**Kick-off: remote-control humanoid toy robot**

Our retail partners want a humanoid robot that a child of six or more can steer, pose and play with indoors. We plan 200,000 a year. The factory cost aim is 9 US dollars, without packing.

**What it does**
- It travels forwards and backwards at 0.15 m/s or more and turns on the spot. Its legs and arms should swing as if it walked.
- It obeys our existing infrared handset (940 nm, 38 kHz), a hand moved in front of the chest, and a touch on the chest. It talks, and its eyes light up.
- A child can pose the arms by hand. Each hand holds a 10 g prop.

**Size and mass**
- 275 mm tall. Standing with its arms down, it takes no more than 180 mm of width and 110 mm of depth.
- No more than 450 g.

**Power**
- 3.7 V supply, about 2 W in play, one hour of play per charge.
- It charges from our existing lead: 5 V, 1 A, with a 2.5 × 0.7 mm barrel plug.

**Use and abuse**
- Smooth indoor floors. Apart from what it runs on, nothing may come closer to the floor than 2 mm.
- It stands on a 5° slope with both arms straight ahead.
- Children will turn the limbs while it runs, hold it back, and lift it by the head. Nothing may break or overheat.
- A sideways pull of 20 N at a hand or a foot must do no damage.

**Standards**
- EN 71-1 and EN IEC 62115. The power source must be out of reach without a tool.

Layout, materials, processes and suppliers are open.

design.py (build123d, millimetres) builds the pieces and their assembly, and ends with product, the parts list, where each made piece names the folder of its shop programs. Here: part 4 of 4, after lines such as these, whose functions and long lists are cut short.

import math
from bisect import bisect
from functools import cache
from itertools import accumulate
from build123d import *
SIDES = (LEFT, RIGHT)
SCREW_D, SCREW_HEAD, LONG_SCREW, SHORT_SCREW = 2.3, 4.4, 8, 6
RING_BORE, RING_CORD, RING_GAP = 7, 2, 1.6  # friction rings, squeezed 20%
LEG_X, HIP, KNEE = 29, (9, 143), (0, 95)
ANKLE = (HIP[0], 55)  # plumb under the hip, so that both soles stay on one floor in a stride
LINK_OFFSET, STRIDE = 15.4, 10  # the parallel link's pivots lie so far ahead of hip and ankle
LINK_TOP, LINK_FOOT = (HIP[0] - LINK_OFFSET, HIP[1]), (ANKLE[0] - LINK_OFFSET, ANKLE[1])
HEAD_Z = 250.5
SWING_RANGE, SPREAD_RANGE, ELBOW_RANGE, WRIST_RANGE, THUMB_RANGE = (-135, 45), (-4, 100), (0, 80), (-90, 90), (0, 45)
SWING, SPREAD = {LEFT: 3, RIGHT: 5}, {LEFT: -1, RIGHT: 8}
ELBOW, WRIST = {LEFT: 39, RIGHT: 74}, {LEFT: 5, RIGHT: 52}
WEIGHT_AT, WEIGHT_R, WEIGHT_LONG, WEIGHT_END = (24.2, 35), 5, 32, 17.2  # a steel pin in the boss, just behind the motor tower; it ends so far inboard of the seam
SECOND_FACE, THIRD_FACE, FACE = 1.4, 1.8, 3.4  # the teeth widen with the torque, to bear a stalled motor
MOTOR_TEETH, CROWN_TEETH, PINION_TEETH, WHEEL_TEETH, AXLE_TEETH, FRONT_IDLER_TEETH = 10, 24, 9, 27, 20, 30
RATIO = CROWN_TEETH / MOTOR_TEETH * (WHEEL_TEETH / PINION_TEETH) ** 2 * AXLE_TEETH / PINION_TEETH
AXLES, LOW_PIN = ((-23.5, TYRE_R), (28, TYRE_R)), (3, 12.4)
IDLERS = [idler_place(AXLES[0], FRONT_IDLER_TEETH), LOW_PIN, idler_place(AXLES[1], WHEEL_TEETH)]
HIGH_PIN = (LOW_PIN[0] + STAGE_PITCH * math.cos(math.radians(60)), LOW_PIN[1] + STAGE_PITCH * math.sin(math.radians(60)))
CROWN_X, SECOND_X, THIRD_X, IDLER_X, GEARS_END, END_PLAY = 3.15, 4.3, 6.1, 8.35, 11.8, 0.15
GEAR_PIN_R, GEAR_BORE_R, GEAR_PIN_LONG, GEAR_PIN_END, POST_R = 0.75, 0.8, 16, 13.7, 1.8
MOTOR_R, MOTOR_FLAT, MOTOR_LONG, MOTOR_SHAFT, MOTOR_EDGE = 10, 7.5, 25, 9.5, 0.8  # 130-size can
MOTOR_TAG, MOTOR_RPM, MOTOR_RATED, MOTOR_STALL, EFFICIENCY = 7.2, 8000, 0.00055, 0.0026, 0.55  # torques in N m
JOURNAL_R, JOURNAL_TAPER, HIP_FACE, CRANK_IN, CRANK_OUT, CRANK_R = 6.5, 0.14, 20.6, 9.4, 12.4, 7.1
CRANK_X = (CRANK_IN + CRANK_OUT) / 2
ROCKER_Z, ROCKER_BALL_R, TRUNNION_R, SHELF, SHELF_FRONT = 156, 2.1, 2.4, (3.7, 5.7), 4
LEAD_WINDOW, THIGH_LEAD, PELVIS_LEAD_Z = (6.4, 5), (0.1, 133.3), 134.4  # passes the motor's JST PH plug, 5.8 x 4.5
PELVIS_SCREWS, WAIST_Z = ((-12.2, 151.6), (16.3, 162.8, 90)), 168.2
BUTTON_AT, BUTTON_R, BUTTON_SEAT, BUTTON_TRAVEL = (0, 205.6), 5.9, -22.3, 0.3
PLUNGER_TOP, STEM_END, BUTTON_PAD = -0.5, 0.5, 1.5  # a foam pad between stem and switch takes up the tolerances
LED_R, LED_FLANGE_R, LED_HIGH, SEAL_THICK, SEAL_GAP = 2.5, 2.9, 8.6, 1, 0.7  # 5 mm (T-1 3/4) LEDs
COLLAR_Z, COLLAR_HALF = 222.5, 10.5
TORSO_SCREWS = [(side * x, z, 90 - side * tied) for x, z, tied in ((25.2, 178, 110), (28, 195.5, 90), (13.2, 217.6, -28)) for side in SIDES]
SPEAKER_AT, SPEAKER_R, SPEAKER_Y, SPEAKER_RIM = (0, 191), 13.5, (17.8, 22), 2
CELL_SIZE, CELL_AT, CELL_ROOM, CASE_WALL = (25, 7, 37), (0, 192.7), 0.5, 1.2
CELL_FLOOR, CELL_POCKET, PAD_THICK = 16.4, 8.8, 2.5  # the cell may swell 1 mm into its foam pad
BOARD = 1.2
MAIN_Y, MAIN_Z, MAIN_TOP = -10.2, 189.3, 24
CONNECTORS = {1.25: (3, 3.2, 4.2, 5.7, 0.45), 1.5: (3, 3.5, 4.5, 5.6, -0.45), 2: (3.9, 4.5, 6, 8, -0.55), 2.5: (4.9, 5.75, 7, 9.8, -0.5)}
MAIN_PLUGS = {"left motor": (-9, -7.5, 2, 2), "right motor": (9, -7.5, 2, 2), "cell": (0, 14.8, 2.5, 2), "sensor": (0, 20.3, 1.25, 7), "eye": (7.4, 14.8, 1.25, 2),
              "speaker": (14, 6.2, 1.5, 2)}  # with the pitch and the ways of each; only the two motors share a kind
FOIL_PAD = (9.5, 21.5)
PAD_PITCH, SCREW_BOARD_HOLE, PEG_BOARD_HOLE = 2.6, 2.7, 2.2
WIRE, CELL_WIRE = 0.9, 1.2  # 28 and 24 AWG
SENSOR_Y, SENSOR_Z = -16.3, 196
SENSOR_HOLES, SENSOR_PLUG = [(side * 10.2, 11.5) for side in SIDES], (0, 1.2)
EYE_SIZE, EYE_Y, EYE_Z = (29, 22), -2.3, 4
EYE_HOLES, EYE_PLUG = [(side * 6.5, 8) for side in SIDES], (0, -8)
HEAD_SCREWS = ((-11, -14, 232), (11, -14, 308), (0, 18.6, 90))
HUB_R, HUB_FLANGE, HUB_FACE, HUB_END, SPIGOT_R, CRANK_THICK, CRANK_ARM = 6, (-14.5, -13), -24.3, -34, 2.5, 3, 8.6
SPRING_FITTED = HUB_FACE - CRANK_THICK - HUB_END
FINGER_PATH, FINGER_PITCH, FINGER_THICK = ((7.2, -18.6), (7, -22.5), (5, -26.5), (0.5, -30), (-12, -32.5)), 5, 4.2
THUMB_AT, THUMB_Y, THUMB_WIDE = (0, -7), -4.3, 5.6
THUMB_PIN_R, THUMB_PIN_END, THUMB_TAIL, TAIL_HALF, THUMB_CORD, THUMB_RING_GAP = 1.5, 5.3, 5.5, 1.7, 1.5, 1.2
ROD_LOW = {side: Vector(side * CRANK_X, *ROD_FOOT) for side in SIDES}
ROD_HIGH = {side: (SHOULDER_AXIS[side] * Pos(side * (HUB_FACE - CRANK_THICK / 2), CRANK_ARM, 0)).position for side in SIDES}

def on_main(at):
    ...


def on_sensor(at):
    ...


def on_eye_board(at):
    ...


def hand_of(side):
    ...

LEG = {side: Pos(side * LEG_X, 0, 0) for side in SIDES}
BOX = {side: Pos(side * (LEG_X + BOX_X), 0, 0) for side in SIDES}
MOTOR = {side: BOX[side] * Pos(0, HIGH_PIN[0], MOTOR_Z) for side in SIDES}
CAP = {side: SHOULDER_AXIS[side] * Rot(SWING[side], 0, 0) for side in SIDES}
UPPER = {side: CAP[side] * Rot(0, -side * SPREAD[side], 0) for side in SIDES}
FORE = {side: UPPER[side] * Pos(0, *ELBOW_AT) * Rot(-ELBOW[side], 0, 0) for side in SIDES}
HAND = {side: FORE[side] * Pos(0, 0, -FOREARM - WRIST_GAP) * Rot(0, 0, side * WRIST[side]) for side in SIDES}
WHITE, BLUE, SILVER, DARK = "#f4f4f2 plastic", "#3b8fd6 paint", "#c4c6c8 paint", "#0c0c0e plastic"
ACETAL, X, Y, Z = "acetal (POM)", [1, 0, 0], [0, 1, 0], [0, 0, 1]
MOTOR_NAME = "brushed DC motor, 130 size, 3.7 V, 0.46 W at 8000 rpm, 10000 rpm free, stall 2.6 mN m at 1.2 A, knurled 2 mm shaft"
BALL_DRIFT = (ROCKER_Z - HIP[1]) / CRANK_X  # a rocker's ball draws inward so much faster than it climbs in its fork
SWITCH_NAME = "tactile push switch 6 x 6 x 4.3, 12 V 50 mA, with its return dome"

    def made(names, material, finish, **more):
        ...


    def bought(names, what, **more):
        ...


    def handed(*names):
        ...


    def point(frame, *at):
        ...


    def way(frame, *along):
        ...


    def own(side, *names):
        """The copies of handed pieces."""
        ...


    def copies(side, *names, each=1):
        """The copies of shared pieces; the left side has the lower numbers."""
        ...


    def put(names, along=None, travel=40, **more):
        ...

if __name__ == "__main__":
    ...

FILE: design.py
    def side_of(side):
        """The bodies, joints, wires and assembly of one leg and one arm."""
        hand = hand_of(side)
        leg, gearbox, cap, upper, fore, palm = LEG[side], BOX[side], CAP[side], UPPER[side], FORE[side], HAND[side]
        outward, inward, opening = [side, 0, 0], [-side, 0, 0], [-1, 0, 0]

        def named(name):
            return f"{hand} {name}"

        def one(name):
            return copies(side, name)[0]

        def hinge(name, on, at, axis, span=None, moves=None, **more):
            return {"name": named(name), "type": "hinge", "on": on if on == "torso" else named(on), "moves": named(moves or name), "at": at, "axis": axis,
                    **({"range": span} if span else {}), **more}

        def from_pose(span, pose):
            return [span[0] - pose[side], span[1] - pose[side]]

        def mesh(follows, drive, ratio, follower, driver):
            return {"follows": named(follows), "drive": named(drive), "ratio": ratio, "between": [follower, driver]}

        (second, third), idlers, axle_gears = copies(side, "Compound gear", "Output gear"), [one("Front idler"), *copies(side, "Idler gear", each=2)], copies(side, "Axle gear", each=2)
        axles, rollers, tyres = (copies(side, name, each=2) for name in ("Axle", "Roller", "Tyre"))
        wheels, ends = list(zip(axles, rollers, axle_gears, tyres)), ("front", "rear")
        thigh_outer, thigh_inner, thigh_trim, shin_outer, shin_inner = own(side, "thigh outer", "thigh inner", "thigh trim", "shin outer", "shin inner")
        foot_outer, foot_inner, cap_front, cap_back = own(side, "foot outer", "foot inner", "shoulder cap front", "shoulder cap back")
        fore_outer, fore_inner, hand_back, hand_palm = own(side, "forearm outer", "forearm inner", "hand back", "hand palm")
        pelvis, link = f"Pelvis {hand}-1", one("Leg link")

        bodies = {"leg": [thigh_outer, thigh_inner, thigh_trim, shin_outer, shin_inner, *copies(side, "Shin screw", each=2),
                          *copies(side, "Thigh screw", "Knee ring", "Hip crank", "Hip spring", "Hip crank screw")],
                  "link": [link],
                  "foot": [foot_outer, foot_inner, *copies(side, "Foot screw", "Gear pin", each=2), *copies(side, "Gearbox screw", each=3),
                           *copies(side, "Instep dome", "Ankle ring", "Foot weight", "Foot side screw", "Gearbox case", "Gearbox cover", "Motor", "Motor capacitor")],
                  "rotor": copies(side, "Motor shaft", "Motor pinion"), "crown gear": [one("Crown gear")], "second gear": [second], "third gear": [third],
                  **{f"{where} idler": [idler] for where, idler in zip(("front", "middle", "rear"), idlers)},
                  **{f"{end} wheel": list(wheel) for end, wheel in zip(ends, wheels)},
                  "push rod": [one("Push rod")], "shoulder crank": [one("Shoulder crank")],
                  "shoulder": [cap_front, cap_back, *copies(side, "Shoulder hub", "Clutch spring", "Clutch screw", "Cap screw", "Shoulder friction ring")],
                  "upper arm": copies(side, "Shoulder yoke", "Upper arm outer", "Upper arm inner", "Upper arm screw"),
                  "forearm": [fore_outer, fore_inner, *copies(side, "Forearm screw", each=2), *copies(side, "Forearm trim", "Elbow friction ring", "Wrist friction ring")],
                  "hand": [hand_back, hand_palm, *copies(side, "Hand screw", "Thumb friction ring")], "thumb": [one("Thumb")]}

        joins = [[thigh_trim, thigh_outer, "stake"], [one("Forearm trim"), fore_outer, "stake"], [one("Knee ring"), shin_outer, "stake"], [one("Ankle ring"), foot_outer, "stake"],
                 [one("Motor pinion"), one("Motor shaft"), "press"], [one("Motor capacitor"), one("Motor"), "solder"],
                 *[[a, b, "press"] for axle, roller, gear, tyre in wheels for a, b in ((axle, roller), (axle, gear), (roller, tyre))]]

        shoulder_axis, spread_axis = way(cap, 1, 0, 0), way(cap, 0, -side, 0)
        # The hips are free: the rollers' grip on the floor and the drag of their gears hold them
        joints = [hinge("hip", "torso", point(leg, 0, *HIP), X, [-STRIDE, STRIDE], "leg", holds_by="load"),
                  hinge("ankle", "leg", point(leg, 0, *ANKLE), X, [-STRIDE, STRIDE], "foot"),
                  hinge("link", "torso", point(gearbox, 0, *LINK_TOP), X, [-STRIDE, STRIDE]),
                  hinge("rotor", "foot", point(MOTOR[side], 0, 0, 0), Z),
                  *[hinge(name, "foot", point(gearbox, x + SECOND_FACE / 2, *at), X) for name, x, at in (("crown gear", CROWN_X, HIGH_PIN), ("second gear", SECOND_X, LOW_PIN), ("third gear", THIRD_X, HIGH_PIN))],
                  *[hinge(f"{where} idler", "foot", point(gearbox, IDLER_X + FACE / 2, *at), X) for where, at in zip(("front", "middle", "rear"), IDLERS)],
                  *[hinge(f"{end} wheel", "foot", point(gearbox, 0, *at), X) for end, at in zip(ends, AXLES)],
                  {"name": named("push rod"), "type": "ball", "on": named("leg"), "moves": named("push rod"), "at": list(ROD_LOW[side]), "axis": X, "range": [-12, 12]},
                  hinge("shoulder crank", "torso", point(cap, side * HUB_FACE, 0, 0), shoulder_axis, [-16, 16]),
                  hinge("shoulder swing", "shoulder crank", point(cap, side * HUB_FACE, 0, 0), shoulder_axis, from_pose(SWING_RANGE, SWING), "shoulder", holds_by=copies(side, "Shoulder crank", "Shoulder hub")),
                  hinge("shoulder spread", "shoulder", point(cap, 0, 0, 0), spread_axis, from_pose(SPREAD_RANGE, SPREAD), "upper arm", holds_by=copies(side, "Shoulder friction ring", "Shoulder yoke")),
                  hinge("elbow", "upper arm", point(fore, 0, 0, 0), way(fore, -1, 0, 0), from_pose(ELBOW_RANGE, ELBOW), "forearm", holds_by=copies(side, "Elbow friction ring", "Upper arm inner")),
                  hinge("wrist", "forearm", point(palm, 0, 0, 0), way(palm, 0, 0, side), from_pose(WRIST_RANGE, WRIST), "hand", holds_by=[one("Wrist friction ring"), hand_back]),
                  hinge("thumb", "hand", point(palm, 0, THUMB_Y, THUMB_AT[1]), way(palm, 0, side, 0), list(THUMB_RANGE), holds_by=copies(side, "Thumb friction ring", "Thumb"))]

        # The swing's ends are ramps, which the clutch rides over at about 0.16 N m
        stops = [{"joint": named(joint), "at": at, "between": pair} for joint, span, pair in (
            ("hip", (-STRIDE, STRIDE), [thigh_inner, pelvis]), ("shoulder swing", from_pose(SWING_RANGE, SWING), copies(side, "Shoulder hub", "Shoulder crank")),
            ("shoulder spread", from_pose(SPREAD_RANGE, SPREAD), [one("Shoulder yoke"), cap_front]), ("elbow", from_pose(ELBOW_RANGE, ELBOW), [one("Upper arm outer"), fore_outer]),
            ("wrist", from_pose(WRIST_RANGE, WRIST), [hand_back, fore_inner]), ("thumb", THUMB_RANGE, [one("Thumb"), hand_back])) for at in span]

        loops = [{"between": [named("link"), named("foot")], "at": point(gearbox, 0, *LINK_FOOT), "axis": X},
                 {"between": [named("leg"), "hip rocker"], "type": "slot", "at": [side * CRANK_X, HIP[0], ROCKER_Z], "axis": X, "along": [-side * BALL_DRIFT, 0, 1]},
                 {"between": [named("push rod"), named("shoulder crank")], "type": "ball", "at": list(ROD_HIGH[side]), "axis": shoulder_axis}]

        couples = [mesh("front idler", "front wheel", -AXLE_TEETH / FRONT_IDLER_TEETH, idlers[0], axle_gears[0]),
                   mesh("middle idler", "front idler", -FRONT_IDLER_TEETH / WHEEL_TEETH, idlers[1], idlers[0]),
                   mesh("rear idler", "middle idler", -1, idlers[2], idlers[1]), mesh("rear wheel", "rear idler", -WHEEL_TEETH / AXLE_TEETH, axle_gears[1], idlers[2]),
                   mesh("third gear", "middle idler", -WHEEL_TEETH / PINION_TEETH, third, idlers[1]), mesh("second gear", "third gear", -WHEEL_TEETH / PINION_TEETH, second, third),
                   mesh("crown gear", "second gear", -WHEEL_TEETH / PINION_TEETH, one("Crown gear"), second),
                   mesh("rotor", "crown gear", -CROWN_TEETH / MOTOR_TEETH, one("Motor pinion"), one("Crown gear"))]

        def motor_lead(pole):
            """From a tag up the leg, behind the knee's screw, through the windows of thigh and pelvis, and up the waist."""
            apart, (y, z), (plug_x, plug_z) = pole * 0.55, THIGH_LEAD, on_main(MAIN_PLUGS[named("motor")])
            pin = plug_x + pole * side * MAIN_PLUGS[named("motor")][2] / 2
            return [[named("foot"), point(MOTOR[side], pole * side * MOTOR_TAG, 0, MOTOR_LONG + 4), Z], [named("leg"), point(leg, side * (apart - 3), 5.6, 82), Z],
                    [named("leg"), point(leg, side * (apart - 3), 5.6, 102), Z], [named("leg"), point(leg, -side * 3, y + apart, z - 12), Z],
                    [named("leg"), point(leg, -side * 9.5, y + apart, z), inward], ["torso", [side * 11.5, y + apart, PELVIS_LEAD_Z], inward], ["torso", [side * 5, apart - 1, z + 9], Z],
                    ["torso", [pin, 1.5, WAIST_Z], Z], ["torso", [pin, 3.5, plug_z - 4], Z], ["torso", [pin, -0.5, plug_z], [0, -1, 0]], ["torso", [pin, MAIN_Y + BOARD, plug_z], [0, -1, 0]]]

        arm_in, hand_in, hub_in = way(fore, -side, 0, 0), way(palm, -side, 0, 0), way(cap, -side, 0, 0)
        # Each leg is built open on its half of the pelvis, so that link, pivots and the motor's finished lead go in in plain view; the plug passes with the leg at its forward stop
        order = [
            {"group": named("motor"), "steps": [put(copies(side, "Motor", "Motor shaft")), put(one("Motor pinion"), [0, 0, -1], 12), put(one("Motor capacitor"), Z, 8)]},
            *[{"group": named(f"{end} axle"), "steps": [put(axle), put(roller, opening, 25), put(gear, X, 12), put(tyre, opening, 25)]} for end, (axle, roller, gear, tyre) in zip(ends, wheels)],
            {"group": named("gearbox"), "steps": [put(one("Gearbox cover")), put(copies(side, "Gear pin", each=2), opening),
                                                  *[put(gear, opening) for gear in (*idlers, third, second, one("Crown gear"))],
                                                  *[put("@" + named(group), opening) for group in ("motor", "front axle", "rear axle")], put(link, opening),
                                                  put(one("Gearbox case"), opening), put(copies(side, "Gearbox screw", each=3), opening)]},
            {"group": named("outer thigh"), "steps": [put(thigh_outer), put(thigh_trim, outward, 15)]},
            {"group": named("outer shin"), "steps": [put(shin_outer), put(one("Knee ring"), outward, 10)]},
            {"group": named("outer foot"), "steps": [put(foot_outer), put(one("Ankle ring"), outward, 10), put(one("Instep dome"), inward, 15)]},
            {"group": named("inner foot"), "steps": [put(foot_inner), put(one("Foot weight"), outward)]},
            {"group": named("leg"), "steps": [put(pelvis), put(thigh_inner, outward), *[put(name, inward) for name in (*copies(side, "Push rod", "Hip crank", "Hip spring", "Hip crank screw"), shin_inner)],
                                              *[put("@" + named(group), outward) for group in ("gearbox", "outer thigh", "outer shin", "outer foot")], put("@" + named("inner foot"), inward),
                                              put([*copies(side, "Shin screw", "Foot screw", each=2), *copies(side, "Thigh screw", "Foot side screw")], inward)]},
            {"group": named("thumb"), "steps": [put(one("Thumb")), put(one("Thumb friction ring"), way(palm, 0, 1, 0), 8)]},
            {"group": named("hand"), "steps": [put(hand_palm), put("@" + named("thumb"), way(palm, side, 0, 0), 25, turn={"at": point(palm, -2 * side, 0, -16), "axis": way(palm, 0, side, 0), "angle": 140}),
                                               put(hand_back, way(palm, side, 0, 0), 35), put(one("Hand screw"), hand_in, 25), put(one("Wrist friction ring"), way(palm, 0, 0, 1), 10)]},
            {"group": named("upper arm"), "steps": [put(one("Upper arm outer")), *[put(one(name), way(upper, -side, 0, 0), 25) for name in ("Shoulder yoke", "Upper arm inner", "Upper arm screw")]]},
            {"group": named("lower arm"), "steps": [put(fore_outer), put(one("Forearm trim"), way(fore, side, 0, 0), 15), put("@" + named("hand"), arm_in), put("@" + named("upper arm"), arm_in),
                                                    put(one("Elbow friction ring"), arm_in, 15), put(fore_inner, arm_in), put(copies(side, "Forearm screw", each=2), arm_in, 25)]},
            {"group": named("arm"), "steps": [put(cap_front), *[put(name, way(cap, 0, 1, 0)) for name in (one("Shoulder hub"), "@" + named("lower arm"), one("Shoulder friction ring"), cap_back, one("Cap screw"))],
                                              *[put(name, hub_in, 20) for name in copies(side, "Shoulder crank", "Clutch spring", "Clutch screw")]]}]

        return {"bodies": {named(name): members for name, members in bodies.items()}, "joins": joins, "joints": joints, "stops": stops, "loops": loops, "couples": couples, "order": order,
                "drives": [{"joint": named("front wheel"), "by": copies(side, "Motor", "Motor shaft"), "speed": round(6 * MOTOR_RPM / RATIO),
                            "rated": round(MOTOR_RATED * RATIO * EFFICIENCY, 4), "peak": round(MOTOR_STALL * RATIO * EFFICIENCY, 3)}],
                "wheels": [[named(f"{end} wheel"), tyre] for end, tyre in zip(ends, tyres)],
                "tools": [{"on": hand_back, "at": point(palm, side * FINGER_PATH[2][0], 0, FINGER_PATH[2][1]), "payload_kg": 0.01}],  # a small prop
                "springs": [{"copy": one("Clutch spring"), "from": [named("shoulder crank"), point(cap, side * (HUB_END + SPRING_FITTED), 0, 0)], "to": [named("shoulder"), point(cap, side * HUB_END, 0, 0)]},
                            {"copy": one("Hip spring"), "from": [named("leg"), [side * CRANK_IN, *HIP]], "to": [named("leg"), [side * (CRANK_IN - SPRING_FITTED), *HIP]]}],
                "cables": [{"d": WIRE, "finish": colour, "through": motor_lead(pole)} for pole, colour in ((1, "red rubber"), (-1, "black rubber"))]}

    halves = [side_of(side) for side in SIDES]

    def both(key):
        return [entry for half in halves for entry in half[key]]

    def leads(plug, route):
        """Wires side by side from the ways of a plug on the main board. route gives the rest of a wire's way from its x and its place in the row."""
        (x, z), (pitch, ways) = on_main(MAIN_PLUGS[plug]), MAIN_PLUGS[plug][2:]
        return [{"d": CELL_WIRE if plug == "cell" else WIRE, "finish": "red rubber" if k == 0 else "black rubber",
                 "through": [["torso", list(at), heading] for at, heading in (((pin, MAIN_Y + BOARD, z), Y), ((pin, MAIN_Y + BOARD + CONNECTORS[pitch][3], z), Y), *route(pin, row))]}
                for k in range(ways) for row in [(ways - 1) / 2 - k] for pin in [x + row * pitch]]

    UP, DOWN, AHEAD = Z, [0, 0, -1], [0, -1, 0]
    BOARD_TOP, CELL_TOP, CELL_MIDDLE = MAIN_Z + MAIN_TOP, CELL_AT[1] + CELL_SIZE[2] / 2, CELL_FLOOR - CELL_SIZE[1] / 2
    SENSOR_PLUG_Z, EYE_PLUG_Z, (FOIL_X, FOIL_Z) = on_sensor(SENSOR_PLUG)[1], HEAD_Z + on_eye_board(EYE_PLUG)[1], on_main(FOIL_PAD)
    LOOP_Y, LOOP_Z = CELL_FLOOR - CELL_POCKET - CASE_WALL - 1.4, CELL_AT[1] - 7  # the service loops lie against the cell cover
    SPEAKER_LEAD_Y = CELL_FLOOR + CASE_WALL + 1.2
    PLUGS = [f"{name} {{}}-{k + 1}" for name, count in (("Motor", 2), ("Cell", 1), ("Sensor", 1), ("Small", 1), ("Speaker", 1)) for k in range(count)]
    SOCKETS, PLUGS = ([name.format(half) for name in PLUGS] for half in ("socket", "plug"))

    product = {
        "name": "Remote-control humanoid toy robot",
        "yearly": 200000,
        "pieces": {
            **made(("Torso front", "Torso back", "Head front", "Head back", "Pelvis left", "Pelvis right", "Upper arm outer", "Upper arm inner", "Thumb", "Speaker clamp", "Cell cover",
                    "Gearbox case", "Gearbox cover", *handed("thigh outer", "thigh inner", "shin outer", "shin inner", "foot outer", "foot inner", "forearm outer", "forearm inner",
                                                              "hand back", "hand palm")), "ABS", WHITE),
            **made(("Ear dome", "Instep dome", *handed("shoulder cap front", "shoulder cap back")), "ABS", BLUE),
            **made(("Forearm trim", "Knee ring", "Ankle ring", *handed("thigh trim")), "ABS", BLUE, set=True),
            **made(["Chest button"], "ABS", SILVER), **made(["Emitter tube"], "ABS", DARK), **made(("Visor", "Pupil frame", "Sensor window"), "PC", DARK), **made(["Eye diffuser"], "PC", "#35b4f5 plastic"),
            **made(("Motor pinion", "Compound gear", "Output gear", "Axle gear", "Roller", "Shoulder yoke", "Hip crank", "Hip rocker", "Push rod", "Shoulder hub", "Shoulder crank", "Leg link"), ACETAL, "white plastic"),
            **made(("Crown gear", "Idler gear", "Front idler"), "PA6", "white plastic"), **made(["Tyre"], "TPE", "black rubber"),
            **made(["Axle"], "cold-heading steel C10C", "nickel"), **made(("Clutch spring", "Hip spring"), "spring steel", "steel", folder="clutch_spring"),
            **made(("Main board", "Sensor board", "Eye board"), "FR4", "green plastic"),
            **bought([f"{name} screw" for name in ("Torso", "Head", "Pelvis", "Thigh", "Shin", "Foot", "Gearbox", "Cap", "Upper arm", "Forearm", "Hand")], f"TAPPING {SCREW_D}x{LONG_SCREW}"),
            **bought([f"{name} screw" for name in ("Sensor board", "Main board", "Eye board", "Foot side", "Cover")], f"TAPPING {SCREW_D}x{SHORT_SCREW}"),
            **bought(("Hip crank screw", "Clutch screw"), f"washer-head tapping screw {SCREW_D} x {SHORT_SCREW}, flange 8", material="steel", finish="zinc steel", grams=0.5,
                     threads=[{"male": True, "d": SCREW_D, "pitch": -1, "from": [0, 0, 0], "to": [0, 0, -SHORT_SCREW]}]),
            **bought([f"{name} friction ring" for name in ("Shoulder", "Elbow", "Wrist")], f"ORING {RING_BORE}x{RING_CORD}"),
            **bought(["Thumb friction ring"], f"ORING {2 * THUMB_PIN_R:g}x{THUMB_CORD}"),
            **bought(["Gear pin"], f"ISO2338 {2 * GEAR_PIN_R}x{GEAR_PIN_LONG}"),
            **bought(["Foot weight"], f"ISO2338 {2 * WEIGHT_R}x{WEIGHT_LONG}"),
            **bought(["Motor"], MOTOR_NAME, material="steel", finish="zinc steel", grams=16), **bought(["Motor shaft"], MOTOR_NAME, material="steel", finish="steel", grams=0.8),
            **bought(["Motor capacitor"], "ceramic disc capacitor 100 nF 50 V", material="ceramic", finish="#c8802c plastic", grams=0.1),
            **bought(["Cell"], "lithium polymer cell 3.7 V 600 mAh 5C, type 702535, 37 x 25 x 7 with its protection board and PTC fuse", material="aluminium", finish="aluminium", grams=14),
            **bought(["Cell pad"], f"self-adhesive foam pad 30 x 20 x {PAD_THICK}", material="foam", finish="black rubber", grams=0.1),
            **bought(["Emitter seal"], f"self-adhesive black foam washer 9 x 6 x {SEAL_THICK}", material="foam", finish="black rubber", grams=0.01),
            **bought(["Infrared emitter"], "infrared LED 5 mm, 940 nm, 100 mA, dark lens", material="epoxy", finish="#23252e plastic", grams=0.3),
            **{name: entry for kind, socket, plug, grams in (("Motor", "JST PH header B2B-PH-K, 2 A", "JST PH housing PHR-2, 2 A", 0.15), ("Cell", "JST XH header B2B-XH-A, 3 A", "JST XH housing XHP-2, 3 A", 0.25),
                                                             ("Sensor", "Molex PicoBlade header 53047-0710, 1 A", "Molex PicoBlade housing 51021-0700, 1 A", 0.15),
                                                             ("Small", "Molex PicoBlade header 53047-0210, 1 A", "Molex PicoBlade housing 51021-0200, 1 A", 0.06),
                                                             ("Speaker", "JST ZH header B2B-ZR, 1 A", "JST ZH housing ZHR-2, 1 A", 0.07))
               for half, what in (("socket", socket), ("plug", plug)) for name, entry in bought([f"{kind} {half}"], what, material="PA6", finish="white plastic", grams=grams).items()},
            **bought(["Button pad"], f"self-adhesive foam disc 3 x {BUTTON_PAD}", material="foam", finish="black rubber", grams=0.01),
            **bought(["Speaker"], "loudspeaker 27 mm, 8 ohm 0.5 W", material="steel", finish="black plastic", grams=4),
            **bought(["Charging socket"], "DC socket 2.5 x 0.7, upright, 5 V 1 A", material="PBT", finish="black plastic", grams=0.5),
            **bought(["Power switch"], SWITCH_NAME, material="PBT", finish="black plastic", grams=0.2), **bought(["Switch plunger"], SWITCH_NAME, material="PBT", finish="black plastic", grams=0.03),
            **bought(["Touch foil"], "self-adhesive copper foil 16 x 5", material="copper", finish="copper", grams=0.05)},
        "bodies": {"torso": ["Torso front-1"], "button": ["Chest button-1", "Button pad-1", "Switch plunger-1"], "hip rocker": ["Hip rocker-1"], **halves[0]["bodies"], **halves[1]["bodies"]},
        "joins": [["Power switch-1", "Sensor board-1", "solder"], ["Charging socket-1", "Main board-1", "solder"], ["Touch foil-1", "Torso front-1", "glue"], ["Cell pad-1", "Cell cover-1", "glue"],
                  ["Button pad-1", "Chest button-1", "glue"], *[[f"{name}-{k}", "Sensor board-1", join] for name, join in (("Infrared emitter", "solder"), ("Emitter seal", "glue")) for k in (1, 2)],
                  *[[socket, "Main board-1", "solder"] for socket in SOCKETS], *[[plug, socket, "press"] for plug, socket in zip(PLUGS, SOCKETS)], *both("joins")],
        # The button first squeezes its foam pad by about 0.6 mm; its range is the switch's own stroke
        "joints": [*both("joints"), {"name": "hip rocker", "type": "hinge", "on": "torso", "moves": "hip rocker", "at": [0, HIP[0], ROCKER_Z], "axis": Z, "range": [-13, 13]},
                   {"name": "button", "type": "slide", "on": "torso", "moves": "button", "at": [0, BUTTON_SEAT, BUTTON_AT[1]], "axis": Y, "range": [0, BUTTON_TRAVEL],
                    "holds_by": ["Switch plunger-1", "Power switch-1"]}],
        "stops": [*both("stops"), {"joint": "button", "at": 0, "between": ["Chest button-1", "Torso front-1"]}, {"joint": "button", "at": BUTTON_TRAVEL, "between": ["Switch plunger-1", "Power switch-1"]}],
        "loops": both("loops"), "couples": both("couples"), "drives": both("drives"), "tools": both("tools"), "springs": both("springs"),
        "rolls": {"along": AHEAD, "wheels": both("wheels")},
        # Supply: the cell, 3.7 V 600 mAh, 3 A at most behind its protection board and PTC fuse, reaches the main board by its own plug; it charges at 0.25 A from the 5 V chest socket.
        # Only the charger and the power latch hang on it, with a few microamps; the latch's MOSFET (4 A) switches all the rest.
        # Rails: VBAT 3.7 V feeds the MX1508 (1.5 A a bridge), the amplifier (0.25 A) and the eyes (25 mA); 3.3 V, 50 mA, feeds the controller, its flash and the sensors.
        # Each motor (0.25 A running, 1.2 A stalled): one bridge, a PTC fuse that holds 0.35 A and trips at 0.75 A, a 28 AWG pair down its leg.
        # Speaker: the amplifier, a pair on a JST ZH plug. Eyes: a MOSFET, a pair through the neck on a PicoBlade plug, so that neither fits the other's socket.
        # Infrared emitters and receiver: controller pins, a seven-way lead. Touch foil: a controller pin, one wire.
        # The chest button, on the same lead, is the stop: it toggles the latch without the controller and so cuts the drives. The controller can only switch off, when idle.
        # Moves are ramped and timed; there are no brakes, encoders or fans.
        # The cell's and the speaker's leads have service loops, to be plugged in with the back shell beside the chest. The hot melt that relieves each soldered lead isn't drawn
        "cables": [*both("cables"),
                   *leads("cell", lambda x, k: (((2 * k - 0.5, LOOP_Y, CELL_TOP - 11.5), DOWN), ((2 * k - 0.5, LOOP_Y, LOOP_Z), DOWN), ((4.5, LOOP_Y, LOOP_Z - 5 + 2 * k), X),
                                                ((9.5 - 2 * k, LOOP_Y, LOOP_Z), UP), ((2.5 - 2.4 * k, LOOP_Y, CELL_TOP + 2), UP), ((2 - 2.4 * k, (LOOP_Y + CELL_MIDDLE) / 2, CELL_TOP + 6), Y),
                                                ((1.5 - 2.4 * k, CELL_MIDDLE, CELL_TOP + 2), DOWN), ((1.5 - 2.4 * k, CELL_MIDDLE, CELL_TOP), DOWN))),
                   *leads("speaker", lambda x, k: (((1.2 * k - 11.4, LOOP_Y, LOOP_Z), DOWN), ((-7.7, LOOP_Y, LOOP_Z - 3.7 + 1.2 * k), X), ((-4 - 1.2 * k, LOOP_Y, LOOP_Z), UP),
                                                   ((-5 - 1.2 * k, LOOP_Y, CELL_TOP - 1), UP), ((-3.2 - 1.2 * k, CELL_MIDDLE - 1, CELL_TOP + 5.5), Y), ((-1.4 - 2 * k, SPEAKER_LEAD_Y, CELL_TOP - 1), DOWN),
                                                   ((-3 * k, SPEAKER_LEAD_Y, SPEAKER_AT[1] + SPEAKER_R), DOWN), ((-3 * k, SPEAKER_LEAD_Y, SPEAKER_AT[1] + 9), DOWN))),
                   *leads("eye", lambda x, k: (((x + 0.8, 0.6, CELL_TOP - 3), UP), ((1.2 * k - 2, 2.2, COLLAR_Z - 4), UP), ((1.2 * k, 3, COLLAR_Z + 9), UP), ((PAD_PITCH * k, 4.5, EYE_PLUG_Z - 4), UP),
                                               ((PAD_PITCH * k, 0.5, EYE_PLUG_Z), AHEAD), ((PAD_PITCH * k, EYE_Y, EYE_PLUG_Z), AHEAD))),
                   *leads("sensor", lambda x, k: (((x, 0, BOARD_TOP - 0.4), UP), ((x, -3.3, BOARD_TOP + 2.9), AHEAD), ((x, -9.5, BOARD_TOP + 2.9), AHEAD),
                                                  ((1.4 * k, -12.8, BOARD_TOP - 0.4), DOWN), ((PAD_PITCH * k, -12.4, SENSOR_PLUG_Z + 4), DOWN), ((PAD_PITCH * k, SENSOR_Y, SENSOR_PLUG_Z), AHEAD))),
                   {"d": WIRE, "finish": "red rubber", "through": [["torso", [FOIL_X, MAIN_Y, FOIL_Z], AHEAD], ["torso", [FOIL_X + 1.7, -15.2, FOIL_Z + 2.6], [0.4, -0.7, 0.6]], ["torso", [-6, -20.2, 216], AHEAD]]}],
        "order": [*both("order"),
                  {"group": "head", "steps": [put("Head front-1"), *[put(name, Y) for name in ("Visor-1", "Eye diffuser-1", "Pupil frame-1", "Eye board-1", ["Eye board screw-1", "Eye board screw-2"],
                                                                                             ["Ear dome-1", "Ear dome-2"], "Head back-1", [f"Head screw-{k + 1}" for k in range(len(HEAD_SCREWS))])]]},
                  {"group": "sensors", "steps": [put("Sensor board-1"), *[put(names, AHEAD, 10) for names in (["Power switch-1", "Switch plunger-1"], ["Infrared emitter-1", "Infrared emitter-2"],
                                                                                                            ["Emitter seal-1", "Emitter seal-2"])]]},
                  {"group": "controller", "steps": [put("Main board-1"), put("Charging socket-1", AHEAD, 10), put(SOCKETS, Y, 10)]},
                  {"group": "chest", "steps": [put("Torso front-1"), *[put(name, Y) for name in ("Touch foil-1", "Chest button-1", "Button pad-1", ["Sensor window-1", "Emitter tube-1", "Emitter tube-2"], "@sensors",
                                                                                               ["Sensor board screw-1", "Sensor board screw-2"], "@controller", ["Main board screw-1", "Main board screw-2"])]]},
                  {"group": "cover", "steps": [put("Cell cover-1"), put("Cell pad-1", Y, 15)]},
                  {"group": "back", "steps": [put("Torso back-1"), *[put(name, AHEAD) for name in ("Speaker-1", "Speaker clamp-1", "Cell-1", "@cover", ["Cover screw-1", "Cover screw-2"])]]},
                  {"group": "legs", "steps": [put("@right leg"), put("Hip rocker-1", X), put("@left leg", X, 70), put(["Pelvis screw-1", "Pelvis screw-2"], X, 50)]},
                  # The chest lies on its face and carries all the rest; as the legs go in, the rods snap into the shoulder cranks
                  put("@chest"), *[put(group, Y, 60) for group in ("@left arm", "@right arm", "@head", "@legs")],
                  put(PLUGS, Y, 15), put("@back", Y, 60), put([f"Torso screw-{k + 1}" for k in range(len(TORSO_SCREWS))], Y)],
        "show": [{"move": {"button": BUTTON_TRAVEL}, "seconds": 0.2}, {"move": {"button": 0}, "light": True, "seconds": 0.2},
                 *[{"move": {"roll": 40 * (k + 1), "left hip": swing}, "seconds": 0.5} for k, swing in enumerate((-STRIDE, STRIDE, -STRIDE, STRIDE, 0))],
                 {"move": {"right shoulder swing": -120, "right shoulder spread": 25, "right elbow": -30, "right wrist": -90, "right thumb": 45,
                           "left shoulder swing": -60, "left shoulder spread": 50, "left elbow": 40, "left wrist": 70, "left thumb": 45}, "seconds": 1.5},
                 {"move": {f"{hand_of(side)} {joint}": 0 for side in SIDES for joint in ("shoulder swing", "shoulder spread", "elbow", "wrist", "thumb")}, "seconds": 1},
                 {"move": {"roll": 0}, "seconds": 1.3}],
        # The mass is an estimate
        "spec": {"size": [None, None, 275], "grams": 400, "volts": 3.7, "watts": 2, "run_hours": 1}}
